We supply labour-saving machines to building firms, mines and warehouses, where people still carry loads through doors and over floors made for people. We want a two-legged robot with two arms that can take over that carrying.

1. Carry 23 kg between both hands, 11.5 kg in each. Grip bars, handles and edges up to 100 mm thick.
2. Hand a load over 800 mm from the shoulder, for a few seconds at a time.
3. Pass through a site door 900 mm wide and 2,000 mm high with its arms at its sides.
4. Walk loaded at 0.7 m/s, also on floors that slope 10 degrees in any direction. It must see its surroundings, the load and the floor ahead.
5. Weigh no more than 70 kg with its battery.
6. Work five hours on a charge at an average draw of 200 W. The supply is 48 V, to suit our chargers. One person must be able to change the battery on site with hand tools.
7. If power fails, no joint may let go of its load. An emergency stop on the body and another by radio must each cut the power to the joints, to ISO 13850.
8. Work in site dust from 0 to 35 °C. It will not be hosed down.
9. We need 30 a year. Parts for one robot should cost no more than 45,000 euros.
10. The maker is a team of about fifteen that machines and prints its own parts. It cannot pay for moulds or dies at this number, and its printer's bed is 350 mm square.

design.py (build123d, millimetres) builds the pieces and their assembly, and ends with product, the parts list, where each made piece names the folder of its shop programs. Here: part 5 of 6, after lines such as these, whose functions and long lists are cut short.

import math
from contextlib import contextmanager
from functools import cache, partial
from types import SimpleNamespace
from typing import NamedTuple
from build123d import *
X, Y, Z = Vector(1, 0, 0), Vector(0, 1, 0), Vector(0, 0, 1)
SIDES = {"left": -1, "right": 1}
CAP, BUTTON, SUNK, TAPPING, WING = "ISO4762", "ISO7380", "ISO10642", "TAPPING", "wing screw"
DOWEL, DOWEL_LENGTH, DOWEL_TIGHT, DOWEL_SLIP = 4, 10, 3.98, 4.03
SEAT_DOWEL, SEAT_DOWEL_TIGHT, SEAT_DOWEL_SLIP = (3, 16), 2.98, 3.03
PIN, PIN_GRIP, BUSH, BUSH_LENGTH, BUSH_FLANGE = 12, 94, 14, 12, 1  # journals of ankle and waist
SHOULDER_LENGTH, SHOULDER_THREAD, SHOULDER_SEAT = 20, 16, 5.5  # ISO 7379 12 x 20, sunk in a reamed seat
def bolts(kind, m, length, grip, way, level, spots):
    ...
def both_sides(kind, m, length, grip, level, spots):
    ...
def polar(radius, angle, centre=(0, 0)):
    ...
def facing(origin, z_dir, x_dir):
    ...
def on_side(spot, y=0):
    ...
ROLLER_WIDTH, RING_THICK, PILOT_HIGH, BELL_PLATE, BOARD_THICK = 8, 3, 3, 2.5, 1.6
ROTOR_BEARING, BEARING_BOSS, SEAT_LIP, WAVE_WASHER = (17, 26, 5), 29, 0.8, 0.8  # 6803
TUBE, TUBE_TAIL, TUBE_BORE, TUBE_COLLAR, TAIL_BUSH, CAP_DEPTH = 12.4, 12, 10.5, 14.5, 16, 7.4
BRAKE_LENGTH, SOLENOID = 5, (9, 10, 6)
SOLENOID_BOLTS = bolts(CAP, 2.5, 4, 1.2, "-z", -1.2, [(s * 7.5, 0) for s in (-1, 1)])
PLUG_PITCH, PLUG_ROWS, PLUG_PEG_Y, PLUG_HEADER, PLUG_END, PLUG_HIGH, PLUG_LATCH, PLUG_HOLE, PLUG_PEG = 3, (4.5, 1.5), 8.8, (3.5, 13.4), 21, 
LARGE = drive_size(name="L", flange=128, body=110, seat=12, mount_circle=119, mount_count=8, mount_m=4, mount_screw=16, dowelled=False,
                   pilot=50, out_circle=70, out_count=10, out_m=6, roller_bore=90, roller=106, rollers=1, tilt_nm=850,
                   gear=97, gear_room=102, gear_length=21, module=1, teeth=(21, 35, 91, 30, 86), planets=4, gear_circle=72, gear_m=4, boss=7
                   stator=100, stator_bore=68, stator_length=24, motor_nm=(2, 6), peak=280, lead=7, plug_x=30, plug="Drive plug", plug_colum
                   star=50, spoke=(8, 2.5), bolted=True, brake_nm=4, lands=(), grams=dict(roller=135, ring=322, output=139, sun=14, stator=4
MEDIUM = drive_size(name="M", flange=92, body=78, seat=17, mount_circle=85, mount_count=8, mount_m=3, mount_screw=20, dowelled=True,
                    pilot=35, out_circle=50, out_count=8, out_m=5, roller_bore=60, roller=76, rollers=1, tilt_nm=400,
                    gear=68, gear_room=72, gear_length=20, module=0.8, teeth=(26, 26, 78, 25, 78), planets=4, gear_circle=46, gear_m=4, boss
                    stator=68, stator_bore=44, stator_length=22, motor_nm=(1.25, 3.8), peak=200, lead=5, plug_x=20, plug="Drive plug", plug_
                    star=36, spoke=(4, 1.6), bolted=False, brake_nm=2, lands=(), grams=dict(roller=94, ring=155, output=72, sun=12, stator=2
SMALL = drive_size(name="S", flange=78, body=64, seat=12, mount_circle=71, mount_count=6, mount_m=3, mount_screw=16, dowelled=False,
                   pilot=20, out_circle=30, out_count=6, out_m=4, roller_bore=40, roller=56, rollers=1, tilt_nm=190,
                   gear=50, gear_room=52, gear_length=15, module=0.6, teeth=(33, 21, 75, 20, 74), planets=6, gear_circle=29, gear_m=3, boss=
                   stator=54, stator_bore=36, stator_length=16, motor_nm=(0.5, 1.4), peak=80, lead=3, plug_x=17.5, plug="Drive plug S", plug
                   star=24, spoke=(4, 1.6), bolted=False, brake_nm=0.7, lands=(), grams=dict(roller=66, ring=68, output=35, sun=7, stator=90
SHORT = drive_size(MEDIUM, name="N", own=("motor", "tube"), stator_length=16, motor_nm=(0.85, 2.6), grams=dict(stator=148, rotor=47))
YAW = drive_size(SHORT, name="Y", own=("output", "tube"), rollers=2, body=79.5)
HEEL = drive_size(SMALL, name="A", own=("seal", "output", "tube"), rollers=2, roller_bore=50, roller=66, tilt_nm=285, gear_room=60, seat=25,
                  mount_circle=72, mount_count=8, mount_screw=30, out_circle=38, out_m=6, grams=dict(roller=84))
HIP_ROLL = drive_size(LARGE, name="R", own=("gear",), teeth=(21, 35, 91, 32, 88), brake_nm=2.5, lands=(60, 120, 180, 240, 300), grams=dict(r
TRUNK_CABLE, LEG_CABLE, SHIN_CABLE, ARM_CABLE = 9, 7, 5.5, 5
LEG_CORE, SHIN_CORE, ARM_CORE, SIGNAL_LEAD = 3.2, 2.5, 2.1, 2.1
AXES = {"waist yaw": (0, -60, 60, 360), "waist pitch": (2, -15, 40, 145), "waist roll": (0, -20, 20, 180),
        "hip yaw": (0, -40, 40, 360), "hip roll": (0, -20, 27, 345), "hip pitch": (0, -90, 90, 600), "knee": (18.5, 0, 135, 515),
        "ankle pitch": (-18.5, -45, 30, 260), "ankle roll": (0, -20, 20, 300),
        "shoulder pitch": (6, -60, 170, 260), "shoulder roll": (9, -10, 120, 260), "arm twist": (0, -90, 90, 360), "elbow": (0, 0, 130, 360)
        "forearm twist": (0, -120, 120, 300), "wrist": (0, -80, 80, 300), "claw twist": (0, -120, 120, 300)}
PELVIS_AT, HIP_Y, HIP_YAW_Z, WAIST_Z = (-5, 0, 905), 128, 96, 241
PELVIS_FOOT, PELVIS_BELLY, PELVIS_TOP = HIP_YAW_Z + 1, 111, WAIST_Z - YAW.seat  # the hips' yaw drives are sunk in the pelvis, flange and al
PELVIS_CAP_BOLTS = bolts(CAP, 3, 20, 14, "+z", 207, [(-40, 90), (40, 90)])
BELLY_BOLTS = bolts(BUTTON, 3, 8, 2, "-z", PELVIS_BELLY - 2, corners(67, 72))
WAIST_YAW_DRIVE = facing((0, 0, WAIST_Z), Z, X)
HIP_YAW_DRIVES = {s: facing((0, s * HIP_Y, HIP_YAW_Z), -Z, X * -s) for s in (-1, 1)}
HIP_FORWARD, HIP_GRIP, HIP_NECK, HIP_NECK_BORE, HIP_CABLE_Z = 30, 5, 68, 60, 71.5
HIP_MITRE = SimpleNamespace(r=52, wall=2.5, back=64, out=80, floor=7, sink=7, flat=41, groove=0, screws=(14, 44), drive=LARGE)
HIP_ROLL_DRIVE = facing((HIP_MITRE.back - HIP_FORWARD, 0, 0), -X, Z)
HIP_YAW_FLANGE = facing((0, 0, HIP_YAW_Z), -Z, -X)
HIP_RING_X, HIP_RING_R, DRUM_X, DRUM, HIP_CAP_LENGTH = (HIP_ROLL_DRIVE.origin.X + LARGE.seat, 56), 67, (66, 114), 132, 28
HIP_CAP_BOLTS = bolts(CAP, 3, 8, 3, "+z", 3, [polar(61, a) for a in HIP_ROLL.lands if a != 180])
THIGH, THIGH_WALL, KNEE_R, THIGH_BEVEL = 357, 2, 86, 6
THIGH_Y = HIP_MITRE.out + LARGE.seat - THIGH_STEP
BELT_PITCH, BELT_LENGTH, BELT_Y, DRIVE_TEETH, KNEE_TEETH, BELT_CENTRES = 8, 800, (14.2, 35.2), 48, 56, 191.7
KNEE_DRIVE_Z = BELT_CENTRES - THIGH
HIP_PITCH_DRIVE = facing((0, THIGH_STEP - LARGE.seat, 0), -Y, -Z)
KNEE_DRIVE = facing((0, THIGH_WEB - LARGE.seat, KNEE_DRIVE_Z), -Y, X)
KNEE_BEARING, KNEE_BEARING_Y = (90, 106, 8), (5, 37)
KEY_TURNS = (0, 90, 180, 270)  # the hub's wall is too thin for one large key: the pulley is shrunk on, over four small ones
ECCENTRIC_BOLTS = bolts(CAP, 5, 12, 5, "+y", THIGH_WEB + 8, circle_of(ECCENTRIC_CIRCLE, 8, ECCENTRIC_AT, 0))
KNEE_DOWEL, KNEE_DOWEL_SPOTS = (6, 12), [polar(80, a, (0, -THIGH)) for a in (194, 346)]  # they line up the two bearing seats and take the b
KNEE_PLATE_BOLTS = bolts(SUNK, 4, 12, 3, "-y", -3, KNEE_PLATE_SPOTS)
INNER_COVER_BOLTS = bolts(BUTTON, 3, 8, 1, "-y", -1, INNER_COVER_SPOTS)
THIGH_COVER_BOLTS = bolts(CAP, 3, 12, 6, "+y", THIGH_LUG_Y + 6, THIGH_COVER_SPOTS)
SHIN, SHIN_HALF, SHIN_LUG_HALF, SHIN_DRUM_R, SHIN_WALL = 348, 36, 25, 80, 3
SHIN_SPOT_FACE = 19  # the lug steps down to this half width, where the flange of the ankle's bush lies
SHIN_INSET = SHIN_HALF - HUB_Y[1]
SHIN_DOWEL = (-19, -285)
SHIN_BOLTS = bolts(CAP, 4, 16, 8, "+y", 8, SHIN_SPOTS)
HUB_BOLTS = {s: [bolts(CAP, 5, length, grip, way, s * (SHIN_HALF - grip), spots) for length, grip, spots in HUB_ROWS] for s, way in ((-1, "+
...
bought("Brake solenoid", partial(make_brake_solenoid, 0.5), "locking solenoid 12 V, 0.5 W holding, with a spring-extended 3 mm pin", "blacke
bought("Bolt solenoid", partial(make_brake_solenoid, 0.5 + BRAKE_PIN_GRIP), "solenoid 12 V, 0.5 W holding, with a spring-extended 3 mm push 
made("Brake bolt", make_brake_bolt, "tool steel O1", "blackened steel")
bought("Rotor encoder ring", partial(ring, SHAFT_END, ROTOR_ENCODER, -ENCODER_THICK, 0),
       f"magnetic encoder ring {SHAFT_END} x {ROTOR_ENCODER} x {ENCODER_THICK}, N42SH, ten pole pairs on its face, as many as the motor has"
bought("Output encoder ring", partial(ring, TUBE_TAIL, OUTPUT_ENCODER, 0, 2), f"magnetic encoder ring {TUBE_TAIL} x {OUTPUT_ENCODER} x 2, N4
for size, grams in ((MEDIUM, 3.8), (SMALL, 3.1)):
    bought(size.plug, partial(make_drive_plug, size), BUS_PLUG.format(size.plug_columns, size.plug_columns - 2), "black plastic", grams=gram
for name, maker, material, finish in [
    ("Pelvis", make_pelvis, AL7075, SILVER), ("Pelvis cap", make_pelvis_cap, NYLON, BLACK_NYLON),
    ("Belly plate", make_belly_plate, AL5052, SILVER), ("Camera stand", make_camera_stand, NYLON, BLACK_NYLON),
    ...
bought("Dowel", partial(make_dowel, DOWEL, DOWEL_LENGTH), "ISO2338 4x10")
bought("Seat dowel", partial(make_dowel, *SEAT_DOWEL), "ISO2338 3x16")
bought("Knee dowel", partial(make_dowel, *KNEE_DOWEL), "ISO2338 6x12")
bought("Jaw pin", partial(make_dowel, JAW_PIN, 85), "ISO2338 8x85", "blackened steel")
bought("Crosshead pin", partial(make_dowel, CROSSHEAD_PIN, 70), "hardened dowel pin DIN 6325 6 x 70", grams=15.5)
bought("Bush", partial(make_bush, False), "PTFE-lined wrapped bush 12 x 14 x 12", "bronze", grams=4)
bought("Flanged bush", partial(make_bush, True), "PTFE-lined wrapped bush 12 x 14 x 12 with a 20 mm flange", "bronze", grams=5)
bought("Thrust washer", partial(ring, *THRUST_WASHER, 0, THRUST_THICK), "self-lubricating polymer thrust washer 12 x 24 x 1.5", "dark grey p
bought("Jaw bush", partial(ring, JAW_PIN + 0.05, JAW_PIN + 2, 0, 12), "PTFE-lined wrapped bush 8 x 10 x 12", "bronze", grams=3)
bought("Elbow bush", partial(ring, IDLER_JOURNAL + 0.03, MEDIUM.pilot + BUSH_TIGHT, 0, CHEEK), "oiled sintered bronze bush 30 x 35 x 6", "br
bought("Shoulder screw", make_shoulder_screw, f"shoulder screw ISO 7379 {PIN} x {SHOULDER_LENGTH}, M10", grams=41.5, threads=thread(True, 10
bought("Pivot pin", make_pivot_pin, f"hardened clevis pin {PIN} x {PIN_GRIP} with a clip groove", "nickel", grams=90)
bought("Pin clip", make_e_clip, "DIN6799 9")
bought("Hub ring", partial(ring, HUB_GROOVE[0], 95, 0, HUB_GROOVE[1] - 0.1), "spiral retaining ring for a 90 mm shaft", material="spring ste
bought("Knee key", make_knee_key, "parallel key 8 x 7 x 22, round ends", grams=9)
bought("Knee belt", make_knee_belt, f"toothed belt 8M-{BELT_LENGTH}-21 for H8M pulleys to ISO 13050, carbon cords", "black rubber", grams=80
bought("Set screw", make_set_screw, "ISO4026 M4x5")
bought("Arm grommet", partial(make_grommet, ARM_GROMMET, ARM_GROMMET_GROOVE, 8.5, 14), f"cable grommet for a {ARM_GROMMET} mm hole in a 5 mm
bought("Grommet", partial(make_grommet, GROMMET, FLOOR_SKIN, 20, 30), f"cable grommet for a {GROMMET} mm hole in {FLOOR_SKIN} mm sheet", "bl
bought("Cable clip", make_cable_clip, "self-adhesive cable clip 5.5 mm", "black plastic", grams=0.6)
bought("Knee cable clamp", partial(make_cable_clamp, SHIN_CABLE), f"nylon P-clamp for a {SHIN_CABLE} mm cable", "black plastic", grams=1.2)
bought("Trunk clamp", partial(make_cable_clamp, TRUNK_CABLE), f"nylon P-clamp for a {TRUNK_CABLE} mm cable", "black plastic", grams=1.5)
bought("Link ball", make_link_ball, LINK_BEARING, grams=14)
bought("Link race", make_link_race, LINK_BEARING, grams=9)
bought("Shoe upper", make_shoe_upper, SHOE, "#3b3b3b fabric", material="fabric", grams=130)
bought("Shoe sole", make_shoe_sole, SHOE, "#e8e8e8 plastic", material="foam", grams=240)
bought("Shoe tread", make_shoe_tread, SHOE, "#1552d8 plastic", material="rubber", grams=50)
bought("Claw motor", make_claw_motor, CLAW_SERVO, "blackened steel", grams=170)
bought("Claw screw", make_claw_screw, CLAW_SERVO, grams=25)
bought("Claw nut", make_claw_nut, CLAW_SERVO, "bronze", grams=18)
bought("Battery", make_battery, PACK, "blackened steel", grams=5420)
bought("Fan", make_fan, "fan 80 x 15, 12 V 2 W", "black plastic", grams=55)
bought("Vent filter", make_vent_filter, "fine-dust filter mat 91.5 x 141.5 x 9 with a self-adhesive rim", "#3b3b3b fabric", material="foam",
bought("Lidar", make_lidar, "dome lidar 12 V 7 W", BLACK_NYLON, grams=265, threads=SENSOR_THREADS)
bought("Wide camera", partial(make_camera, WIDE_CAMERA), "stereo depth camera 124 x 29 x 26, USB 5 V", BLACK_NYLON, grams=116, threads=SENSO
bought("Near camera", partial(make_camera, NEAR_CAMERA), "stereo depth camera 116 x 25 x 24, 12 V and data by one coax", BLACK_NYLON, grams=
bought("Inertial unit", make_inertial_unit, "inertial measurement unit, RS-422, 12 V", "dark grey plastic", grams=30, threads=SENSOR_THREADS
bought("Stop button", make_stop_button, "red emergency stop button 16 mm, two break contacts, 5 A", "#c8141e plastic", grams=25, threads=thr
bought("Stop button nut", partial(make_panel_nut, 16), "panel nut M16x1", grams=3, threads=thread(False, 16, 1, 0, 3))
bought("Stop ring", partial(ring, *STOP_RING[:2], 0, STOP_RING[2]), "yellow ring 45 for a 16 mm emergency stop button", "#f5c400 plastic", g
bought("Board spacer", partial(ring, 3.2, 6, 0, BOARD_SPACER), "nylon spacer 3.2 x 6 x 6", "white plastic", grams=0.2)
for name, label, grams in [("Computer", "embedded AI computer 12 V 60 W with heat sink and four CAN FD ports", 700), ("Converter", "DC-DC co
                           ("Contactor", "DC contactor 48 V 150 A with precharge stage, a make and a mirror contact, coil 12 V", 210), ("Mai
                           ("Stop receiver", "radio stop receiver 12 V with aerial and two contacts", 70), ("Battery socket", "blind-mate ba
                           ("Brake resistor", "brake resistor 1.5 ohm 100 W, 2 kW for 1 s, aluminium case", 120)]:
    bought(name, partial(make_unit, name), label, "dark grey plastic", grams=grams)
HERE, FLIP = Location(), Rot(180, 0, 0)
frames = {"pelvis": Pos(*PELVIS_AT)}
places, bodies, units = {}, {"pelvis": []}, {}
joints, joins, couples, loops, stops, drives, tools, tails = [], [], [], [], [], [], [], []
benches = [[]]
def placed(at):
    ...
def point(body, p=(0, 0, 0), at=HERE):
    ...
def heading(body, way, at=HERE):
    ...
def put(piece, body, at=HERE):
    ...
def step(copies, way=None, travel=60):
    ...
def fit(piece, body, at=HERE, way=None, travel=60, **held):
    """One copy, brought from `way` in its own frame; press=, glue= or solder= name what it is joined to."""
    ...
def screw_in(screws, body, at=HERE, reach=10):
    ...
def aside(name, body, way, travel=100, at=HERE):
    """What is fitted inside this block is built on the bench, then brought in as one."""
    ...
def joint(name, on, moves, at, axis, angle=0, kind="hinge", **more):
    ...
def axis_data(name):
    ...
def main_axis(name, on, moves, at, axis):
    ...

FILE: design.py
def drive(name, d, holder, at, driven, flange, moves=None, gain=1.0, most=math.inf, **more):
    """A rotary drive whose housing sits in `holder` at `at`, and whose output is bolted to `driven` at `flange`.
    `gain` is the least leverage of a belt or linkage behind it, and `most` the joint torque at which its driver limits the current."""
    at, flange = placed(at), placed(flange)
    spun = joint(f"{name} rotor", holder, f"{name} rotor", at, Z)
    front, back = heading(holder, Z, at), heading(holder, -Z, at)
    seal, out, gear, motor, rear = (d.source[group] for group in ("seal", "output", "gear", "motor", "back"))
    to_gear, to_motor, to_rear = (Pos(0, 0, z) for z in (d.z_web - gear.z_web, d.z_web - motor.z_web, d.z_bell - rear.z_bell))
    with aside(f"{name} drive", holder, Z, 95, at):
        housing = fit(f"Drive housing {d.name}", holder, at)
        if d.dowelled:  # pressed in flush, so that the clamp ring keeps it
            fit("Seat dowel", holder, at * Pos(*d.dowel_spot, d.z_flange - SEAT_DOWEL[1]), Z, 20, press=housing)
        stator = fit(f"Stator {motor.name}", holder, at * to_motor, -Z, glue=housing)
        with aside(f"{name} rotor", holder, -Z, 60, at):
            shaft = fit(f"Rotor shaft {motor.name}", spun, to_motor)
            rotor = fit(f"Rotor {motor.name}", spun, to_motor, Z, glue=shaft)
            for z, way in zip(rotor_bearing_levels(d), (front, back)):
                inner, _ = step([put("Rotor bearing inner", spun, Pos(0, 0, z)), put("Rotor bearing outer", holder, at * Pos(0, 0, z))], way)
                joins.append([inner, shaft, "press"])
        with aside(f"{name} end bell", holder, -Z, 60, at):
            bell = fit(f"End bell {rear.name}", holder, at * to_rear)
            fit("Wave washer", holder, at * Pos(0, 0, d.z_brake + SEAT_LIP), Z, press=bell)
            brake = at * solenoid_seat(d).location
            if d.bolted:
                with aside(f"{name} brake", holder, -Z, 30, at):
                    solenoid = fit("Bolt solenoid", holder, brake)
                    fit("Brake bolt", holder, brake, Y, 15, glue=solenoid)
            else:
                fit("Brake solenoid", holder, brake, -Z)
            screw_in(SOLENOID_BOLTS, holder, brake)
        screw_in(d.bell_bolts, holder, at)
        fit(f"Brake star {gear.name}", spun, to_rear, -Z, glue=shaft)
        fit("Rotor encoder ring", spun, Pos(0, 0, d.z_encoder), -Z, glue=shaft)
        fixed, turning, sun = step([put(f"Ring gear {gear.name}", holder, at * to_gear), put(f"Output ring {gear.name}", driven, flange * to_gear), put(f"Sun gear {gear.name}", spun, to_gear)], front)
        joins.extend([[fixed, housing, "glue"], [sun, shaft, "glue"]])
        with aside(f"{name} output", holder, Z, 95, at):
            output = fit(f"Output flange {out.name}", driven, flange)
            for level in (Pos(0, 0, d.z_gear + k * ROLLER_WIDTH) for k in range(d.rollers)):
                inner, _ = step([put(f"Output bearing {seal.name} inner", driven, flange * level), put(f"Output bearing {seal.name} outer", holder, at * level)], front)
                joins.append([inner, output, "press"])
            fit(f"Sleeve shim {seal.name}", driven, flange, Z)
            fit(f"Seal sleeve {seal.name}", driven, flange, Z, glue=output)
            tube = fit(f"Cable tube {d.source['tube'].name}", driven, flange, Z, 95, glue=output)
            fit("Dowel", driven, flange * Pos(d.out_circle / 2, 0, -DOWEL_LENGTH / 2), Z, press=output)
        screw_in(d.gear_bolts, driven, flange, 25)
        clamp = fit(f"Clamp ring {seal.name}", holder, at, Z)
        screw_in(d.ring_bolts, holder, at)
        fit(f"Lip seal {seal.name}", holder, at, Z, press=clamp)
        fit("Output encoder ring", driven, flange * Pos(0, 0, d.z_cap - 2.5), -Z, glue=tube)
        board = fit(f"Driver board {rear.name}", holder, at * Pos(0, 0, d.z_board) * FLIP, Z)
        screw_in(d.board_bolts, holder, at)
        plugs = step([put(d.plug, holder, at * Pos(d.plug_x, 0, d.z_cap) * handed(-port) * FLIP) for port in (-1, 1)], back)
        joins.extend([plug, board, "solder"] for plug in plugs)  # only the sockets are soldered, the plugs pull out of them
        with aside(f"{name} cap", holder, -Z, 60, at):
            cap = fit(f"Drive cap {rear.name}", holder, at * to_rear)
            fit("Tail bush", holder, at * Pos(0, 0, d.z_cap), Z, press=cap)
        screw_in(d.cap_bolts, holder, at)
    screw_in(mount_bolts(d), holder, at)
    couples.append({"follows": f"{name} rotor", "drive": name, "ratio": d.ratio, "between": [sun, turning], "unit": True})
    drives.append({"joint": moves or name, "by": [stator, rotor], "rated": math.floor(d.rated * gain), "peak": math.floor(min(d.peak * gain, most)),
                   "speed": axis_data(moves or name)[3], "brake": True, **more})
    units[name] = SimpleNamespace(size=d, holder=holder, at=at, driven=driven, flange=flange, cap=cap)


def pin_through(body, centre, at=HERE, s=-1):
    seat = placed(at) * facing(on_side(centre, s * PIN_GRIP / 2), Y * s, X).location
    fit("Pivot pin", body, seat, Z, 105)
    fit("Pin clip", body, seat * Pos(0, 0, -PIN_GRIP - 1.25), -X, 30)


def mount_unit(name, body, at=HERE, length=8):
    fit(name, body, placed(at) * Pos(*UNITS[name][1]), Z)
    screw_in(unit_bolts(name, length), body, at)


def mount_board(name, size, at):
    step([put("Board spacer", "torso", Pos(*at) * Pos(*spot)) for spot in board_spots(size)], heading("torso", Z))
    fit(name, "torso", Pos(*at) * Pos(0, 0, BOARD_SPACER), Z)
    screw_in(board_bolts(size, at), "torso")


def mount_sensor(piece, body, seat):
    fit(piece, body, seat, Z)
    screw_in(SENSOR_BOLTS, body, seat)


def mount_clamp(piece, body, seat):
    fit(piece, body, seat, Z, 70)
    screw_in(CLAMP_BOLTS, body, seat)


def mount_bearing_cap(body, at):
    cap = fit("Bearing cap", body, at, Z)
    fit("Bush", body, placed(at) * Pos(0, 0, BEARING_CAP_THICK - BUSH_LENGTH), Z, press=cap)
    screw_in(BEARING_CAP_BOLTS, body, at)


def handed(s, about=Z):
    """Turns a piece that is drawn for the right side round for the left."""
    return Location((0, 0, 0), tuple(about), 90 - 90 * s)


ROLL_IN_ANKLE = Pos(0, 0, -ANKLE_HEIGHT) * ROLL_IN_FOOT
SOLE_IN_FOOT = ROLL_IN_FOOT.inverse()


def thigh_frame(s):
    return handed(s) * Pos(0, THIGH_Y, 0)


def build_pelvis():
    fit("Pelvis", "pelvis")
    main_axis("waist yaw", "pelvis", "waist post", WAIST_YAW_DRIVE, Z)
    drive("waist yaw", YAW, "pelvis", WAIST_YAW_DRIVE, "waist post", HERE)
    for side, s in SIDES.items():
        bracket = main_axis(f"{side} hip yaw", "pelvis", f"{side} hip bracket", Pos(0, s * HIP_Y, 0), Z * -s)
        drive(f"{side} hip yaw", YAW, "pelvis", HIP_YAW_DRIVES[s], bracket, HIP_YAW_FLANGE)
        fit("Pelvis cap", "pelvis", handed(s), Z, 100)
        screw_in(PELVIS_CAP_BOLTS, "pelvis", handed(s))
    with aside("belly", "pelvis", -Z):
        fit("Camera stand", "pelvis")
        mount_sensor("Near camera", "pelvis", PELVIS_CAMERA_SEAT)
        fit("Belly plate", "pelvis", HERE, -Z)
        screw_in(CAMERA_STAND_BOLTS, "pelvis")
        fit("Inertial unit", "pelvis", Pos(*INERTIAL_AT), Z)
        screw_in(INERTIAL_BOLTS, "pelvis")
    screw_in(BELLY_BOLTS, "pelvis")


def build_thigh(side, s, hip, thigh, shin, crank):
    at = thigh_frame(s)
    knee, hub_at, lying = at * Pos(0, 0, -THIGH), handed(s) * Pos(0, SHIN_INSET, 0), KNEE_AXIS.location
    wheel = joint(f"{side} knee pulley", thigh, f"{side} knee pulley", Pos(0, 0, KNEE_DRIVE_Z), -Y)
    frame = fit("Thigh frame", thigh, at)
    for spot in KNEE_DOWEL_SPOTS:
        fit("Knee dowel", thigh, at * facing(on_side(spot, -KNEE_PLATE_BOLTS.grip), Y, X).location, -Z, 20, press=frame)
    fit("Belt eccentric", thigh, at, Y, 70)
    screw_in(ECCENTRIC_BOLTS, thigh, at)
    drive(f"{side} hip pitch", LARGE, thigh, at * HIP_PITCH_DRIVE.location, hip, handed(s, X) * mitre_flanges(HIP_MITRE)[1].location)
    drive(f"{side} knee pulley", LARGE, thigh, at * KNEE_DRIVE.location, wheel, at * PULLEY_FLANGE.location, f"{side} knee", 0.97 * KNEE_TEETH / DRIVE_TEETH)

    def knee_bearing(y):
        inner, _ = step([put("Knee bearing inner", shin, hub_at * lying * Pos(0, 0, y)), put("Knee bearing outer", thigh, knee * lying * Pos(0, 0, y))], heading(thigh, Y, at))
        joins.append([inner, hub, "press"])
    with aside(f"{side} knee", thigh, -Y, 70, at):
        hub = fit("Knee hub", shin, hub_at)
        fit("Knee plate", thigh, knee, Y)
        knee_bearing(KNEE_BEARING_Y[0])
        for turn in KEY_TURNS:
            fit("Knee key", shin, hub_at * Rot(0, turn, 0), Z)
        large = fit("Knee pulley", shin, hub_at, Y, press=hub)
        knee_bearing(KNEE_BEARING_Y[1])
        fit("Hub ring", shin, hub_at * lying * Pos(0, 0, KNEE_BEARING_Y[1] + KNEE_BEARING[2] + 0.05))
        benches[-1][-1]["in_place"] = "wound"
        belt = fit("Knee belt", thigh, at)
        benches[-1][-1]["in_place"] = "wound"  # the slack belt is looped over the knee pulley's flange
    screw_in(KNEE_PLATE_BOLTS, thigh, at)
    small = fit("Drive pulley", wheel, at, -Y)  # it slides into the belt with its flange last
    screw_in(moved(output_bolts(LARGE, 5), PULLEY_FLANGE), wheel, at)
    couples.append({"follows": f"{side} knee pulley", "drive": f"{side} knee", "between": [small, large], "belt": belt})
    mount_clamp("Knee cable clamp", thigh, at * THIGH_CLIP.location)
    fit("Thigh inner cover", thigh, at, -Y)
    screw_in(INNER_COVER_BOLTS, thigh, at)
    drive(f"{side} ankle crank", MEDIUM, shin, handed(s) * ANKLE_DRIVE.location, crank, crank_face(s), f"{side} ankle pitch", most=180)
    fit("Cable clip", shin, handed(s) * ANKLE_DRIVE.location * KNEE_CLIP.location, Z, glue=units[f"{side} ankle crank"].cap)
    fit("Upper thigh cover", thigh, at, Y)
    fit("Lower thigh cover", thigh, at, Y)
    screw_in(THIGH_COVER_BOLTS, thigh, at)


def crank_face(s):
    return facing((0, s * ANKLE_DRIVE.origin.Y, 0), Y * -s, X).location


def build_shin(side, s, shin, crank, rod):
    def half(hand):
        with aside(f"{side} shin half {'+' if hand > 0 else '-'}y", shin, Y * -s):
            copy = fit("Shin right half" if hand > 0 else "Shin left half", shin)
            fit("Flanged bush", shin, facing((0, hand * (SHIN_SPOT_FACE + BUSH_FLANGE), -SHIN), Y * -hand, X), -Z, press=copy)
            if hand != s:
                fit("Cable clip", shin, SHIN_CLIPS[s], Z, glue=copy)
            if hand < 0:
                fit("Dowel", shin, facing(on_side(SHIN_DOWEL, -DOWEL_LENGTH / 2), Y, X), Z, press=copy)
    half(s)
    for screws in HUB_BOLTS[s]:
        screw_in(screws, shin)
    pin = crank_face(s) * Pos(ANKLE_LEVER, 0, CRANK_THICK)
    with aside(f"{side} crank and pin", crank, Z, 60, crank_face(s)):
        arm = fit("Ankle crank", crank, crank_face(s))
        fit("Crank pin", crank, pin, -Z, press=arm)
    screw_in(output_bolts(MEDIUM, 4), crank, crank_face(s))
    with aside(f"{side} ankle rod", rod, Y * -s):
        bar = fit("Ankle rod", rod)
        for z in (0, -SHIN):
            fit("Flanged bush", rod, facing((0, BUSH_LENGTH / 2, z), -Y, X), -Z, press=bar)
    fit("Pin clip", crank, pin * Pos(0, 0, CRANK_JOURNAL + 0.05), -X, 30)
    half(-s)
    screw_in(SHIN_BOLTS, shin)
    fit("Knee ring", shin, handed(s), -Y)
    screw_in(KNEE_RING_BOLTS, shin, handed(s))


def build_foot(side, s, ankle, foot):
    with aside(f"{side} foot", ankle, -Z):
        bracket = fit("Ankle bracket", ankle, ROLL_IN_ANKLE)
        for spacer, centre in (("Ankle spacer", ANKLE_PIN), ("Rod spacer", ROD_PIN)):
            for hand in (-1, 1):
                seat = ROLL_IN_ANKLE * facing(on_side(centre, hand * ANKLE_GAP), Y * -hand, Z).location
                fit(spacer, ankle, seat, press=bracket)
                benches[-1][-1]["path"] = [[round(travel * v, 3) for v in heading(ankle, way, seat)] for way, travel in ((Z, 9), (X, 70))]
        drive(f"{side} ankle roll", HEEL, ankle, ROLL_IN_ANKLE * ANKLE_ROLL_DRIVE.location, foot, ANKLE_ROLL_DRIVE)
        fit("Ankle cap", ankle, ROLL_IN_ANKLE, X)
        screw_in(ANKLE_CAP_BOLTS, ankle, ROLL_IN_ANKLE)
        fit("Foot bracket", foot, HERE, -X)
        screw_in(output_bolts(HEEL, FOOT_NECK), foot, ANKLE_ROLL_DRIVE)
        fit("Foot plate", foot, SOLE_IN_FOOT, -Z)
        screw_in(FOOT_BOLTS, foot, SOLE_IN_FOOT)
        fit("Shoe last", foot, SOLE_IN_FOOT, Z)
        screw_in(LAST_BOLTS, foot, SOLE_IN_FOOT)
        step([put(piece, foot, SOLE_IN_FOOT) for piece in ("Shoe sole", "Shoe tread")], heading(foot, -Z, SOLE_IN_FOOT))
        fit("Shoe upper", foot, SOLE_IN_FOOT)
        benches[-1][-1]["in_place"] = "tied"  # the sole is set under the foot, and its upper is drawn round the last and laced
    for centre in (ANKLE_PIN, ROD_PIN):
        pin_through(ankle, centre, ROLL_IN_ANKLE, s)


def build_leg(side, s):
    bracket = f"{side} hip bracket"
    hip = main_axis(f"{side} hip roll", bracket, f"{side} hip", Pos(-HIP_FORWARD, 0, 0), X * s)
    thigh = main_axis(f"{side} hip pitch", hip, f"{side} thigh", HERE, Y)
    shin = main_axis(f"{side} knee", thigh, f"{side} shin", Pos(0, s * (THIGH_Y - SHIN_INSET), -THIGH), -Y)
    ankle = main_axis(f"{side} ankle pitch", shin, f"{side} ankle", Pos(0, 0, -SHIN), -Y)
    foot = main_axis(f"{side} ankle roll", ankle, f"{side} foot", ROLL_IN_ANKLE, X * s)
    lever = AXES["ankle pitch"][0] + ROLL_TILT + LEVER_ANGLE
    crank = joint(f"{side} ankle crank", shin, f"{side} ankle crank", HERE, -Y, lever)
    rod = joint(f"{side} ankle rod", crank, f"{side} ankle rod", Pos(ANKLE_LEVER, 0, 0), -Y, -lever)
    loops.append({"between": [rod, ankle], "at": point(rod, (0, 0, -SHIN)), "axis": heading(rod, Y)})
    elbow, (behind, beside) = handed(s, X), mitre_flanges(HIP_MITRE)
    with aside(bracket, bracket, -Z):
        fit("Hip bracket", bracket)
        drive(f"{side} hip roll", HIP_ROLL, bracket, HIP_ROLL_DRIVE, hip, elbow * behind.location)
        drum = facing((HIP_RING_X[1], 0, 0), X, Z).location
        fit("Hip drum", bracket, drum, Z, 80)
        for seat in DRUM_SET_SCREWS:
            fit("Set screw", bracket, drum * seat.location, Z, 15)
        fit("Hip cap", bracket, facing((DRUM_X[1], 0, 0), X, Z), Z)
        screw_in(HIP_CAP_BOLTS, bracket, facing((DRUM_X[1], 0, 0), X, Z))
    screw_in(output_bolts(YAW, HIP_GRIP), bracket, HIP_YAW_FLANGE)
    fit("Hip elbow", hip, elbow, -X)
    screw_in(moved(output_bolts(LARGE, HIP_MITRE.floor), behind), hip, elbow)
    with aside(f"{side} leg", thigh, Y * s):
        build_thigh(side, s, hip, thigh, shin, crank)
        build_shin(side, s, shin, crank, rod)
        build_foot(side, s, ankle, foot)
    screw_in(moved(output_bolts(LARGE, HIP_MITRE.floor), beside), hip, elbow, 85)
    fit("Hip oval cover", hip, elbow, OVAL.z_dir, 30)
    screw_in(oval_bolts(HIP_MITRE), hip, elbow)


def build_waist_drive(side, s, moves, other, gain, most):
    ball = (frames["torso"].inverse() * frames["waist post"] * Pos(on_side(BALL_AT))).position - on_side(CRANK_AT)
    reach = ball.length
    crank_angle = math.atan2(ball.Z, ball.X) + math.acos((WAIST_CRANK ** 2 + reach ** 2 - WAIST_LINK ** 2) / (2 * WAIST_CRANK * reach))
    link_angle = math.acos((WAIST_CRANK ** 2 + WAIST_LINK ** 2 - reach ** 2) / (2 * WAIST_CRANK * WAIST_LINK)) - math.pi
    crank = joint(f"{side} waist crank", "torso", f"{side} waist crank", Pos(on_side(CRANK_AT, s * CRANK_Y)), -Y, math.degrees(crank_angle))
    eye = Pos(WAIST_CRANK, -s * (CRANK_THICK + BALL_WIDTH / 2), 0)
    link = joint(f"{side} waist link", crank, f"{side} waist link", eye * Rot(0, -math.degrees(link_angle), 0), Y, kind="ball")
    loops.append({"type": "ball", "between": [link, "waist post"], "at": point(link, (WAIST_LINK, 0, 0)), "axis": heading(link, Y)})
    face, lying = facing((0, 0, 0), Y * -s, X), KNEE_AXIS.location
    with aside(f"{side} waist bracket", "torso", -Z):
        fit(f"{side.title()} waist bracket", "torso")
        drive(f"{side} waist crank", SHORT, "torso", crank_drive(s), crank, face, moves, gain, most, **{"with": other})
        fit("Waist crank", crank, face, Z)
        screw_in(output_bolts(MEDIUM, 4), crank, face)
        with aside(link, link, Y * -s, 30):
            bar = fit("Waist link", link, lying)
            for x, body, at in ((0, crank, eye), (WAIST_LINK, "waist post", Pos(on_side(BALL_AT, s * (POST_HALF + BALL_WIDTH / 2))))):
                race, _ = step([put("Link race", link, Pos(x, 0, 0) * lying), put("Link ball", body, at * lying)], heading(link, Y))
                joins.append([race, bar, "press"])
        screw_in(bolts(BUTTON, 8, 35, BALL_WIDTH, "+z", CRANK_THICK + BALL_WIDTH, [(WAIST_CRANK, 0)]), crank, face)
    with aside(f"{side} pod", "torso", Y * s):
        fit(f"{side.title()} pod", "torso")
        fit("Waist disc", "torso", disc_seat(s), Z)
        screw_in(DISC_BOLTS, "torso", disc_seat(s))


def build_waist():
    post = "waist post"
    cross = main_axis("waist pitch", post, "waist cross", Pos(on_side(CROSS_AT)), -Y)
    main_axis("waist roll", cross, "torso", HERE, X)
    fit("Waist post", post, HERE, Z)
    screw_in(output_bolts(MEDIUM, POST_BASE), post)
    fit("Waist cross", cross, HERE, Z)
    for cap in PITCH_CAPS:
        mount_bearing_cap(post, cap)
    for s in (-1, 1):
        fit("Thrust washer", cross, facing((0, s * CROSS_SIDE, 0), Y * s, Z), X, 40)
    pin_through(cross, (0, 0))
    with aside("torso floor", "torso", Z, 150):
        fit("Torso floor", "torso")
        step([put("Grommet", "torso", Pos(*spot, BOX_Z[0])) for spot in GROMMET_SPOTS], heading("torso", Z), 15)
        for s in (-1, 1):
            fit("Waist hanger", "torso", handed(s), -Z)
            mount_bearing_cap("torso", handed(s) * ROLL_CAP.location)
        # Both cranks share each axis, turning together for pitch and against each other for roll; each is listed for one axis
        build_waist_drive("left", -1, "waist pitch", "waist roll", 3.2, 320)
        build_waist_drive("right", 1, "waist roll", "waist pitch", 1.38, 240)
        for screws in (HANGER_BOLTS, POD_BOLTS, POD_FLANGE_BOLTS, POD_COVER_BOLTS):
            screw_in(screws, "torso")
    for s in (-1, 1):
        fit("Thrust washer", cross, facing((s * CROSS_HALF, 0, 0), X * s, Z))
        benches[-1][-1]["path"] = [[round(travel * v, 3) for v in heading(cross, way)] for way, travel in ((-Z, 38), (X * s, 170))]  # under the hanger, then up
        fit("Shoulder screw", cross, facing((s * (CROSS_HALF - SHOULDER_SEAT), 0, 0), X * s, Z), Z, 35)
    for screws in both_sides(BUTTON, 8, 35, BALL_WIDTH, POST_HALF + BALL_WIDTH, [BALL_AT]):
        screw_in(screws, post)

def build_torso():
    torso = "torso"
    for side in SIDES:
        fit(f"{side.title()} battery cradle", torso, HERE, Z)
    screw_in(CRADLE_BOLTS, torso)
    for name, at in FLOOR_UNITS:
        mount_unit(name, torso, at, 10)
    mount_board("Power board", POWER_BOARD, POWER_BOARD_AT)
    for side, s in SIDES.items():
        shoulder = main_axis(f"{side} shoulder pitch", torso, f"{side} shoulder", Pos(on_side(SHOULDER_AT, s * SHOULDER_Y)), Y)
        with aside(f"{side} torso side", torso, Y * s):
            fit("Side plate", torso, Pos(0, (s - 1) / 2 * (BOX_HALF + INNER_HALF), 0))
            step([put("Corner post", torso, Pos(x, s * WING_Y, 0)) for x in POST_X], heading(torso, Y * -s))
            screw_in(POST_BOLTS[s > 0], torso)
            fit("Shoulder mount", torso, shoulder_seat(s), Z)
            screw_in(SHOULDER_MOUNT_BOLTS, torso, shoulder_seat(s))
            drive(f"{side} shoulder pitch", MEDIUM, torso, shoulder_seat(s).location * SHOULDER_PITCH_DRIVE.location, shoulder, handed(-s, X) * mitre_flanges(SHOULDER_MITRE)[1].location)
            fit("Fan", torso, side_seat(FAN_AT, s), Z)
            screw_in(FAN_BOLTS[s > 0], torso)
            with aside(f"{side} side vent", torso, Y * s, 60):
                vent = fit("Side vent", torso, side_seat(VENT_AT, s))
                fit("Vent filter", torso, side_seat(VENT_AT, s).offset(VENT_FILTER_Z), -Z, glue=vent)
            screw_in(VENT_BOLTS[s > 0], torso)
            fit("Exhaust vent", torso, side_seat(EXHAUST_AT, s), Z)
            screw_in(EXHAUST_BOLTS[s > 0], torso)
        if side == "left":
            with aside("deck", torso, Y, 200):
                fit("Torso deck", torso)
                mount_unit("Computer", torso, length=10)
                mount_unit("Converter", torso, length=10)
                mount_board("Control board", CONTROL_BOARD, CONTROL_BOARD_AT)
                for hand in (-1, 1):
                    fit("Air scoop", torso, Pos(sum(DUCT_X) / 2, 0, 0) * handed(hand), Z, 80)
                screw_in(SCOOP_BOLTS, torso)
                mount_clamp("Trunk clamp", torso, TRUNK_CLAMP)
            fit("Torso brace", torso, HERE, Z)
            fit("Top beam", torso, HERE, Z)
            mount_unit("Stop receiver", torso, length=10)
        screw_in(FRAME_BOLTS[s > 0], torso)
        screw_in(BRACE_BOLTS[s > 0], torso)
    for side, s in SIDES.items():
        fit(f"{side.title()} hood", torso, HERE, Y * s, 250)
    screw_in(HOOD_BOLTS, torso)
    fit("Top block", torso, HERE, Z)
    screw_in(TOP_BLOCK_BOLTS, torso)
    with aside("rear lidar", torso, X):
        fit("Lidar bracket", torso)
        mount_sensor("Lidar", torso, REAR_LIDAR_SEAT)
    screw_in(REAR_LIDAR_BOLTS, torso)
    with aside("face", torso, -X):
        fit("Sensor bracket", torso)
        for piece, seat in (("Lidar", LIDAR_SEAT), ("Wide camera", WIDE_CAMERA_SEAT), ("Near camera", NEAR_CAMERA_SEAT)):
            mount_sensor(piece, torso, seat)
        step([put("Torso face", torso, Rot(0, 0, -FACE_TURN))], heading(torso, X))
        screw_in(SENSOR_BRACKET_BOLTS, torso)
    screw_in(FACE_BOLTS, torso)
    with aside("back", torso, X):
        fit("Rear box", torso)
        mount_unit("Brake resistor", torso, RESISTOR_SEAT)
        fit("Back panel", torso, HERE, -X)
        screw_in(REAR_BOX_BOLTS, torso)
        fit("Stop ring", torso, STOP_BUTTON.offset(-STOP_RING[2]), Z)
        fit("Stop button", torso, STOP_BUTTON, Z)
        fit("Stop button nut", torso, STOP_BUTTON.offset(-STOP_RING[2] - PANEL - 3), -Z, 20)
    fit("Battery", torso, Pos(*BATTERY_AT), -X, 150)
    fit("Chest panel", torso, HERE, -X)
    for screws in BACK_BOLTS + CHEST_BOLTS:
        screw_in(screws, torso)


def build_claw(side, claw):
    base = Pos(0, 0, HAND_HOUSING.end)
    slide = joint(f"{side} claw", claw, f"{side} crosshead", base, Z, kind="slide", range=[0, CLAW_STROKE])
    spindle = joint(f"{side} claw screw", claw, f"{side} claw screw", base, Z)
    with aside(f"{side} jaws", claw, -Z):
        head = fit("Crosshead", slide, Pos(0, 0, CROSSHEAD_Z))
        nut = fit("Claw nut", slide, HERE, -Z, press=head)
        for s, name in ((-1, "left"), (1, "right")):
            fit("Crosshead pin", slide, facing((-35, s * CROSSHEAD_Y, CROSSHEAD_Z), X, Y), Z, 80, press=head)
            pivot = Pos(0, s * JAW_PIVOT[0], JAW_PIVOT[1])
            jaw = joint(f"{side} claw {name} jaw", claw, f"{side} claw {name} jaw", base * pivot, X * -s)
            at = pivot.inverse() * handed(s)
            along = Vector(0, *polar(1, JAW_SWING / 2))
            loops.append({"type": "slot", "between": [jaw, slide], "at": point(slide, (0, s * CROSSHEAD_Y, CROSSHEAD_Z)), "axis": heading(jaw, X), "along": heading(jaw, along, at)})
            with aside(jaw, jaw, along, 30, at):
                finger = fit("Jaw", jaw, at)
                for end in (-1, 1):
                    fit("Jaw bush", jaw, facing((end * KNUCKLE_HALF, 0, 0), X * -end, Y), -Z, glue=finger)
                fit("Jaw pad", jaw, at * jaw_face().location, Z, glue=finger)
        palm = fit("Palm plate", claw, base, -Z, 140)
        body = fit("Claw body", claw, base, Z)
        screw_in(PALM_BOLTS, claw, base)
        for s in (-1, 1):
            fit("Jaw pin", claw, base * facing((CLAW_HALF - 85, s * JAW_PIVOT[0], JAW_PIVOT[1]), X, Y).location, Z, 95, press=body)
        motor, screw = step([put("Claw motor", claw, base), put("Claw screw", spindle)], heading(claw, Z))
        screw_in(CLAW_MOTOR_BOLTS, claw, base)
    screw_in(HOUSING_BOLTS, claw)
    couples.append({"follows": f"{side} claw screw", "drive": f"{side} claw", "ratio": -360 / LEAD, "between": [screw, nut], "unit": True})
    # The driver homes on these stops at low current, and keeps clear of them at work.
    stops.extend([{"joint": f"{side} claw", "at": 0, "between": [nut, palm]}, {"joint": f"{side} claw", "at": CLAW_STROKE, "between": [nut, motor]}])
    drives.append({"joint": f"{side} claw", "by": [motor, screw], "rated": 870, "peak": 2500, "speed": 30, "brake": False})  # the screw locks itself
    tools.append({"on": body, "at": point(claw, (0, 0, -110), base), "payload_kg": 11.5})  # half of what both arms carry


def build_hand(side, s, wrist, hand, claw):
    fit("Wrist housing", wrist, HERE, WRIST_FLANGE.z_dir)
    screw_in(output_bolts(SMALL, 6), wrist, WRIST_FLANGE)
    drive(f"{side} wrist", SMALL, wrist, wrist_drive(s), hand, handed(s) * HAND_FLANGE.location)
    fit("Wrist cap", wrist, wrist_drive(-s), Z)
    screw_in(WRIST_CAP_BOLTS, wrist, wrist_drive(-s))
    flange = handed(s) * CLAW_FLANGE.location
    with aside(hand, hand, Y * s, 110):
        fit("Hand housing", claw)
        drive(f"{side} claw twist", SMALL, claw, HERE, hand, flange)
        build_claw(side, claw)
        fit("Wrist bracket", hand, handed(s), Z)
        screw_in(output_bolts(SMALL, HAND_BASE), hand, flange)
    screw_in(moved(output_bolts(SMALL, 4), HAND_FLANGE), hand, handed(s))
    fit("Wrist plate", hand, handed(s), Y)
    screw_in(BLUE_PLATE_BOLTS, hand, handed(s))


def build_arm(side, s):
    shoulder = f"{side} shoulder"
    yoke = main_axis(f"{side} shoulder roll", shoulder, f"{side} yoke", HERE, X * s)
    upper = main_axis(f"{side} arm twist", yoke, f"{side} upper arm", Pos(0, 0, -YOKE_DROP), Z * -s)
    forearm = main_axis(f"{side} elbow", upper, f"{side} forearm", Pos(on_side(ELBOW_AT)) * Rot(0, -ELBOW_KINK, 0), Y)
    wrist = main_axis(f"{side} forearm twist", forearm, f"{side} wrist housing", Pos(FOREARM_DRIVE.origin), Z * -s)
    frames[wrist] = frames[wrist] * Rot(0, WRIST_KINK, 0) * Pos(0, 0, -WRIST_DROP)
    hand = main_axis(f"{side} wrist", wrist, f"{side} hand", HERE, Y)
    claw = main_axis(f"{side} claw twist", hand, f"{side} claw body", Pos(0, 0, -HAND_DROP), Z * -s)
    elbow, (behind, beside) = handed(-s, X), mitre_flanges(SHOULDER_MITRE)
    fit("Shoulder elbow", shoulder, elbow, -Y)
    screw_in(moved(output_bolts(MEDIUM, SHOULDER_MITRE.floor), beside), shoulder, elbow)
    with aside(f"{side} arm", yoke, X, 120):
        fit("Arm beam", upper)
        fit("Arm grommet", upper, Pos(*ARM_GROMMET_AT, ARM_HOUSING.end - ARM_GROMMET_GROOVE), Z, 15)
        fit("Arm housing", upper, HERE, Z)
        screw_in(ARM_BOLTS, upper)
        drive(f"{side} arm twist", SHORT, upper, HERE, yoke, TWIST_FLANGE)
        fit("Shoulder yoke", yoke, HERE, Z)
        screw_in(output_bolts(MEDIUM, 7), yoke, TWIST_FLANGE)
        drive(f"{side} shoulder roll", MEDIUM, yoke, SHOULDER_ROLL_DRIVE, shoulder, elbow * behind.location)
        for piece, way, screws in (("Yoke cap", -X, YOKE_CAP_BOLTS), ("Yoke cover", X, YOKE_COVER_BOLTS)):
            fit(piece, yoke, HERE, way, 120)
            screw_in(screws, yoke)
        drive(f"{side} elbow", SHORT, upper, elbow_drive(s), forearm, handed(s) * CHEEK_FLANGE.location)
        fit("Elbow idler", upper, elbow_drive(-s), Z)
        screw_in(IDLER_BOLTS, upper, elbow_drive(-s))
        fit("Elbow cheek", forearm, Pos(0, (s - 1) * (CHEEK_Y + CHEEK / 2), 0), Y * s)
        screw_in(moved(output_bolts(MEDIUM, CHEEK), CHEEK_FLANGE), forearm, handed(s))
        fit("Elbow bridge", forearm, HERE, -Z)
        cheek = fit("Elbow cheek", forearm, Pos(0, (-s - 1) * (CHEEK_Y + CHEEK / 2), 0), Y * -s)
        fit("Elbow bush", forearm, handed(-s) * CHEEK_FLANGE.location, Z, press=cheek)
        for name, face in SIDES.items():
            screw_in(CHEEK_BOLTS[face > 0], forearm)
            fit(f"{name.title()} elbow cover", forearm, HERE, Y * face)
            screw_in(ELBOW_COVER_BOLTS[face > 0], forearm)
            fit(f"{name.title()} arm cover", upper, HERE, Y * face)
            screw_in(ARM_COVER_BOLTS[face > 0], upper)
        fit("Hand housing", forearm, FOREARM_DRIVE, Z)
        screw_in(HOUSING_BOLTS, forearm, FOREARM_DRIVE)
        drive(f"{side} forearm twist", SMALL, forearm, FOREARM_DRIVE, wrist, WRIST_FLANGE)
        build_hand(side, s, wrist, hand, claw)
    screw_in(moved(output_bolts(MEDIUM, SHOULDER_MITRE.floor), behind), shoulder, elbow)
    fit("Shoulder oval cover", shoulder, elbow, OVAL.z_dir, 30)
    screw_in(oval_bolts(SHOULDER_MITRE), shoulder, elbow)


def build_robot():
    build_pelvis()
    for side, s in SIDES.items():
        build_leg(side, s)
    build_waist()
    build_torso()
    for side, s in SIDES.items():
        build_arm(side, s)


def copies(piece):
    shape = MAKERS[piece]()
    return [Part(shape.wrapped.Moved(place.wrapped)) for place in places[piece]]


# ======== Cables and laces

def via(body, *stations, at=HERE):
    """Points of a cable on one body: (place, direction)."""
    return [[body, point(body, place, at), heading(body, way, at)] for place, way in stations]


def backward(run):
    return [[body, place, [-v for v in way]] for body, place, way in reversed(run)]


def clipped(clip):
    return clip.offset(CLIP_HIGH).origin, clip.x_dir


def clamped(clamp, sense=1):
    return [(clamp.from_local_coords((sense * x, 0, CLAMP_HIGH)), clamp.x_dir * sense) for x in (-5, 5)]


def bend_radius(core):
    return 3.4 * core


def mouth(d, port=-1):
    return Vector(d.plug_x, port * PLUG_END, d.z_cap - PLUG_HIGH / 2), Y * port


def u_turn(d, port, core, high):
    """The cores leave the plug along the board, and double back `high` above it, nearer the axis."""
    r, (start, out), rise = bend_radius(core), mouth(d, port), high - PLUG_HIGH / 2
    way = Vector(-math.sqrt(4 * r * r - rise * rise), 0, -rise).normalized()
    return [(start, out), (start + (way + out) * r, way), (start + way * 2 * r, -out)]


def from_plug(name, core, way, port=-1):
    """Port 1 takes the cores that come through the drive's tube, and port -1 the cable to the neighbour on the same link.
    Its loose cores turn "back" along the axis, slant "across" it, or lead "out" beside the plug or "over" the headers; the braid begins where they end."""
    u, r = units[name], bend_radius(core)
    first, turning, (above, _) = u_turn(u.size, port, core, PLUG_LATCH + core)
    if way == "over":
        stations = [first, turning, (above, Y * -port), (Vector(above.X + 2 * r, 0, above.Z), X)]
    else:
        turn, reach = {"back": (-Z, r), "across": (-Z, r), "out": (X, r + core)}[way]
        stations = [first, (first[0] + (turn + Y * port) * reach, turn)]
    if way == "across":
        stations += [(stations[-1][0] - Vector(0, 0.5 * port, 0.87) * r, (0, -0.87 * port, -0.5))]
    if name.endswith("wrist"):  # on down the drive's side
        edge = Vector(u.size.body / 2 + 3.5, 0, above.Z)
        stations += [(edge - X * r, X), (edge + Z * r, Z), (Vector(edge.X, 0, u.size.z_cap + 2), Z)]
    tails.extend(cores(name, core, *stations))
    return via(u.holder, stations[-1], at=u.at)


def from_bore(name):
    """From the tail bush through the cable tube, out of the drive's output."""
    u = units[name]
    return via(u.holder, ((0, 0, u.size.z_end), Z), at=u.at) + via(u.driven, ((0, 0, u.size.z_tube), Z), at=u.flange)


def to_plug(name, core, way, port=-1):
    return backward(from_plug(name, core, way, port))


def cores(name, d, *stations):
    """The supply pair and the signal lead side by side, from a plug on, where they are out of their braid."""
    u, pitch, sides = units[name], (d + SIGNAL_LEAD) / 2, [X]
    ways = [Vector(way).normalized() for _, way in stations]
    for a, b in zip(ways, ways[1:]):
        arching = b.Z and not b.Y
        sides.append(sides[-1] if arching else sides[-1] - (a + b) * sides[-1].dot(b) / (1 + a.dot(b)))
    return [(size, via(u.holder, *((Vector(place) + side * pitch * k, way) for (place, way), side in zip(stations, sides)), at=u.at)) for k, size in ((-1, d), (0, SIGNAL_LEAD), (1, d))]


def tail_loop(name, core, port=1):
    """The cores leave the tail bush straight and arch over to the plug; the joint's twist is spread along the tube."""
    d, r = units[name].size, bend_radius(core)
    turn, bush = u_turn(d, port, core, CAP_DEPTH + r), Vector(0, 0, d.z_end)
    inward = -Vector(turn[-1][0].X, port * (PLUG_END - r)).normalized()
    return cores(name, core, *turn, (bush - (inward + Z) * r, inward), (bush, Z))


def leg_cables(side, s):
    bracket, hip, thigh, shin, ankle, at = f"{side} hip bracket", f"{side} hip", f"{side} thigh", f"{side} shin", f"{side} ankle", thigh_frame(s)
    yaw, roll, pitch, knee, crank, heel = (f"{side} {name}" for name in ("hip yaw", "hip roll", "hip pitch", "knee pulley", "ankle crank", "ankle roll"))
    feed = from_plug("waist yaw", LEG_CORE, "back") if side == "left" else via("pelvis", ((0, 1.5, WAIST_Z + YAW.z_end), -Z))
    over_hip = [((3, -46, 127), (-1.2, -1, 0)) if s < 0 else ((3, 27, 131), (0.25, 1, 0)), ((s * 14, s * 60, 160), Z), ((s * 14, s * 60, 187), Z), ((-s * 3, s * 79, 210.5), (-s, s, 0))]
    braid = ((58.5, -5, LARGE.z_cap + 15), (-0.1, -0.45, -1))
    upper = [
        feed + via("pelvis", *over_hip) + to_plug(yaw, LEG_CORE, "back"),
        from_bore(yaw) + via(bracket, ((0, 0, HIP_YAW_Z), -Z), ((25, 0, HIP_CABLE_Z), X), ((55, 0, HIP_CABLE_Z), X), ((76.5, 0, 65), (1, -0.05, -0.6))) + via(bracket, braid, at=HIP_ROLL_DRIVE),
        from_bore(roll) + via(hip, ((12, s * 12, 0), (-1, s, 0))) + backward(from_bore(pitch)),
        from_plug(pitch, LEG_CORE, "out") + via(thigh, ((0, 101, -76), (1, 0.2, -0.2)), ((46, 108, -84), (1, 0.15, -0.2)), ((68, 112, -110), (0, 0.25, -1)), at=at) + to_plug(knee, LEG_CORE, "out", 1)]
    # Across the knee the cable lies in an open coil, which winds and unwinds like a clock spring.
    coil = [(on_side(polar(r, angle, (0, -THIGH)), 66), on_side(polar(1, angle + 90))) for r, angle in ((66, 90), (62, 170))]
    inlet = ((42, 0, HEEL.z_bell), (-1.2, -0.3, -1))
    lower = [
        from_plug(knee, SHIN_CORE, "out") + via(thigh, ((72, 98, -214), (0.15, -1, -0.7)), *clamped(THIGH_CLIP), ((46, 64, -292), -X), *coil, at=at)
        + via(shin, ((-44, 10, MEDIUM.z_end - 7), -Y), clipped(KNEE_CLIP), at=units[crank].at),
        from_bore(crank) + via(shin, ((0, 0, 0), Y * -s), ((-4, -s * 20, -22), -Z), clipped(SHIN_CLIPS[s]), ((30, -s * 15, -301), (0.8, 0, -1)))
        + via(ankle, ((26, -s * 11, 66), (1, s * 0.3, -0.7)), ((44, 0, 50), (1, 0, -1.2)), at=ROLL_IN_ANKLE) + via(ankle, inlet, at=units[heel].at)]
    runs = [(LEG_CABLE, run) for run in upper] + [(SHIN_CABLE, run) for run in lower]
    runs += cores(roll, LEG_CORE, mouth(LARGE), ((41, -32, LARGE.z_cap - 6), (1, 0.05, -0.1)), ((51.5, -21, LARGE.z_cap - 3), (0.4, 0.8, 0.5)), (braid[0], -Vector(braid[1])))
    runs += cores(heel, SHIN_CORE, mouth(HEEL), ((21, -29, HEEL.z_cap + 4), (0.6, 0.05, 1)), ((32, -16, HEEL.z_cap + 9), (0.5, 1, 0)), (inlet[0], -Vector(inlet[1])))
    runs += cores(crank, SHIN_CORE, mouth(MEDIUM), ((10, -32, MEDIUM.z_end - 1), (-1, 0.05, -0.4)), (clipped(KNEE_CLIP)[0] + KNEE_CLIP.x_dir * 2, -KNEE_CLIP.x_dir))
    return runs + [run for name in (yaw, roll, pitch) for run in tail_loop(name, LEG_CORE)] + tail_loop(crank, SHIN_CORE)

def arm_cables(side, s):
    yoke, upper, forearm, wrist, hand = (f"{side} {name}" for name in ("yoke", "upper arm", "forearm", "wrist housing", "hand"))
    neck, gland = on_side(polar(1, ARM_NECK_ANGLE)), Vector(CLAW_LEAD_AT) + Z * HAND_HOUSING.end
    runs = [(ARM_CABLE, run) for run in (
        from_bore(f"{side} shoulder pitch") + backward(from_bore(f"{side} shoulder roll")),
        from_plug(f"{side} shoulder roll", ARM_CORE, "over") + via(yoke, ((126, 0, -52), (-1, 0, -1.1)), ((80, 0, -86), -X), ((20, 0, -84), -X)) + backward(from_bore(f"{side} arm twist")),
        from_plug(f"{side} arm twist", ARM_CORE, "back") + via(upper, ((10, -1, -117), (0, 0.15, -1)), ((8, -s * 21, -166), (-0.1, -s * 0.2, -1)), (on_side(ELBOW_AT, -s * 33) + neck * 80, -neck),
                                             (on_side(ELBOW_AT, -s * 32) + neck * 48, -neck)) + to_plug(f"{side} elbow", ARM_CORE, "over"),
        from_bore(f"{side} elbow") + via(forearm, ((14, s * 56, -14), (1, 0, -1)), ((24, s * 56, -26), (0.7, 0, -1)), ((42, s * 38, -58), (0.2, -s, -0.7)), ((53, s * 8, -74), (0.45, -s, -0.45))) + to_plug(f"{side} forearm twist", ARM_CORE, "across", s),
        from_bore(f"{side} forearm twist") + via(wrist, ((0, 0, 12), Z), at=WRIST_FLANGE) + to_plug(f"{side} wrist", ARM_CORE, "over"),
        from_bore(f"{side} wrist") + via(hand, ((0, s * 51, -3.5), (0, s, -1)), ((0, s * 55.5, -15), -Z), ((0, s * 55.5, -36), -Z), ((0, s * 38, -54), Y * -s), ((0, s * 19, -55), Y * -s))
        + backward(from_bore(f"{side} claw twist")))]
    # The claw servo's lead is long enough to be plugged in before the claw is bolted on; it then lies round the servo's back.
    runs += cores(f"{side} claw twist", ARM_CORE, mouth(SMALL), ((7, -31, SMALL.z_end), (-1, 0.05, -0.4)), ((-18, -22, SMALL.z_end - 4), (-1, 1.2, 0)), (gland, Y))
    runs += tail_loop(f"{side} forearm twist", ARM_CORE, -s)
    return runs + [run for name in ("shoulder pitch", "shoulder roll", "arm twist", "elbow", "wrist", "claw twist") for run in tail_loop(f"{side} {name}", ARM_CORE)]


def socket(at, spot):
    return (at[0] + spot[0], at[1] + spot[1], at[2] + BOARD_SPACER + BOARD_THICK), Z


def torso_cables():
    """(diameter, points) of each cable in torso and pelvis."""
    def run(*stations):
        """The first and the last station are terminals, with the way that the cable leaves them."""
        return via("torso", *stations[:-1]) + backward(via("torso", stations[-1]))

    def top(name, u=0, v=0):
        (_, _, height), (x, y, z) = UNITS[name]
        return (x + u, y + v, z + height), Z

    def flank(name, way, v=0):
        (depth, _, height), (x, y, z) = UNITS[name]
        return (x + way * depth / 2, y + v, z + height * 0.45), X * way
    power = {name: socket(POWER_BOARD_AT, spot) for name, spot in POWER_SOCKETS.items()}
    control = {name: socket(CONTROL_BOARD_AT, spot) for name, spot in CONTROL_SOCKETS.items()}
    second, braid, clamp = SECOND_CONTACTOR.origin.X, ((178, -4, 130), Z), clamped(TRUNK_CLAMP, -1)
    tail = ((-2, -2, WAIST_Z + YAW.z_end), -Z)
    runs = [(7, run(top("Battery socket", 0, -14), ((105, -68, 122), (0.4, -1, 0)), top("Main fuse", 0, 14))),
            (7, run(top("Main fuse", 0, -14), ((150, -90, 135), Y), ((150, 70, 145), Y), top("Contactor", second, -14))),
            (7, run(top("Contactor", second, 14), ((166, 149, 135), X), top("Contactor", 0, 14))),
            (7, run(top("Contactor", 0, -14), ((207, 92, 128), -Y), power["plus"])),
            (7, run(top("Battery socket", 0, 14), ((135, 36, 118), (1, 0.5, 0)), power["minus"])),
            (4, run(top("Main fuse", 0, -14), ((175, -105, 115), (1, 0.9, 0)), power["feed"])),
            (4, run(power["converter"], ((135, -120, 200), Z), flank("Converter", -1, -20))),
            (5, run(power["buses"], ((150, -40, 200), Z), flank("Computer", 1, -35))),
            (6, run(power["resistor"], ((222, -60, 95), (0, 0.5, 1)), (RESISTOR_SEAT.from_local_coords((-10, 0, 24)) - Y * 30, -X))),
            (5, run(power["control"], ((140, -30, 200), Z), ((140, -30, 228), Z), ((158, -15, 252), (1, 1, 0)), control["power"])),
            (4, run(control["converter"], ((150, -30, 262), -Y), ((132, -85, 235), (0, -1, -0.5)), flank("Converter", -1))),
            (5, run(control["computer"], ((150, 36, 250), -X), flank("Computer", 1, 36))),
            (3, run(control["first coil"], ((208, 105, 245), Y), ((212, 135, 200), -Z), top("Contactor", 12))),
            (3, run(control["second coil"], ((198, 100, 248), (-0.3, 1, 0)), ((180, 135, 200), -Z), top("Contactor", second + 12))),
            (3, run(power["enable"], ((196, -20, 112), Y), ((196, 105, 125), Y), top("Contactor", -12))),
            (3, run(top("Contactor", -12), ((166, 135, 120), -X), top("Contactor", second + 12))),
            (3, run(control["radio"], ((132, 40, 320), Z), ((132, 24, 344), Z), flank("Stop receiver", -1, 22))),
            (3, run(control["stop"], ((214, -40, 250), -Y), ((216, -150, 245), -Y), ((216, -168, 205), -Z), (STOP_BUTTON.offset(-18).origin, -STOP_BUTTON.z_dir))),
            (3, via("torso", flank("Computer", 1, -15), ((138, -15, 240), (1, 0, -0.3)), ((153, -12, 218), -Z), clamp[0])),
            # Between its clamp and the floor the trunk hangs in a bow, which pays out 60 mm through the grommet as the waist bends.
            (TRUNK_CABLE, via("torso", braid, ((176, -8, 166), Z), *clamp, ((102, 20, 188), (0, 1, -0.5)), ((100, 84, 135), -Z), ((108, 42, 90), (0.1, -1, -0.3)), ((*GROMMET_SPOTS[0], 45), (-0.3, -0.2, -1)))
             + via("waist post", ((0, 0, 25), -Z)) + backward(from_bore("waist yaw"))),
            (2, via("pelvis", tail, ((INERTIAL_AT[0] - 6, -12, PELVIS_BELLY + INERTIAL_UNIT[2]), -Z))),
            (2, via("pelvis", tail, ((-18, 0, 143), -X), (PELVIS_CAMERA_SEAT.origin, -X))), *tail_loop("waist yaw", LEG_CORE)]
    for seat, v in ((LIDAR_SEAT, 20), (WIDE_CAMERA_SEAT, 0), (NEAR_CAMERA_SEAT, -20)):
        inside = seat.offset(-50).origin
        runs.append((4, run((seat.origin, -seat.z_dir), (inside, -seat.z_dir), top("Computer", -20, v))))
    runs.append((4, run((REAR_LIDAR_SEAT.origin, -REAR_LIDAR_SEAT.z_dir), ((HOOD_X[1], *REAR_LIDAR_WAY), -X), ((150, 10, 304), -X), top("Computer", 22, 20))))
    for side, s in SIDES.items():
        runs += [(3, run(control[f"{side} fan"], ((152, 60 + s * 40, 262), (-0.5, s, 0)), ((142, s * 150, 205), -Z), ((DUCT_X[1], s * FAN_LEAD[0], FAN_LEAD[1]), -X), ((FAN_AT[0] + 12, s * BOX_HALF, 160), Y * -s))),
                 (ARM_CABLE, via("torso", power[f"{side} arm"], ((142, s * 90, 200), Z), ((140, s * 102, 254), Z)) + to_plug(f"{side} shoulder pitch", ARM_CORE, "back")),
                 (ARM_CABLE, via("torso", power[f"{side} waist"], ((167, s * 100, 105), Y * s), ((164, s * 146, 45), -Z)) + to_plug(f"{side} waist crank", ARM_CORE, "over")),
                 (LEG_CABLE, via("torso", power[f"{side} leg"], braid))]
    return runs


def laces(foot):
    """The shoe's laces are listed with the cables"""
    def over_tongue(x, angle):
        (x0, *low), (x1, *high) = next(pair for pair in zip(TONGUE_ROWS, TONGUE_ROWS[1:]) if pair[1][0] >= x)
        crest, half = (a + (b - a) * (x - x0) / (x1 - x0) for a, b in zip(low, high))
        y, z = polar(half + LACE, angle)
        return x, y, crest + TONGUE_ARCH * (z - half)
    runs = []
    for start, (x, y, z) in zip(EYELETS, EYELETS[1:]):
        arch = [over_tongue(start[0] - LACE_LEAN + (x - start[0]) * angle / 180, angle) for angle in range(30, 151, 30)]
        runs += [[[foot, point(foot, (u, s * v, w), SOLE_IN_FOOT)] for u, v, w in (start, *arch, (x, -y, z))] for s in (-1, 1)]
    return runs


def cables():
    runs = torso_cables()
    for side, s in SIDES.items():
        runs += leg_cables(side, s) + arm_cables(side, s) + [(4, run) for run in laces(f"{side} foot")]
    for u in units.values():
        d = u.size
        runs.append((d.lead, via(u.holder, ((d.lead_x, 0, d.z_bell + 1), -Z), ((d.lead_x, 0, d.z_board), -Z), at=u.at)))
        runs.append((2, via(u.holder, ((0, d.brake_lead_y, d.z_brake - SOLENOID[2]), -Z), ((0, d.brake_lead_y, d.z_board), -Z), at=u.at)))
    return [{"d": d, "finish": "black rubber", "through": through} for d, through in runs + tails]
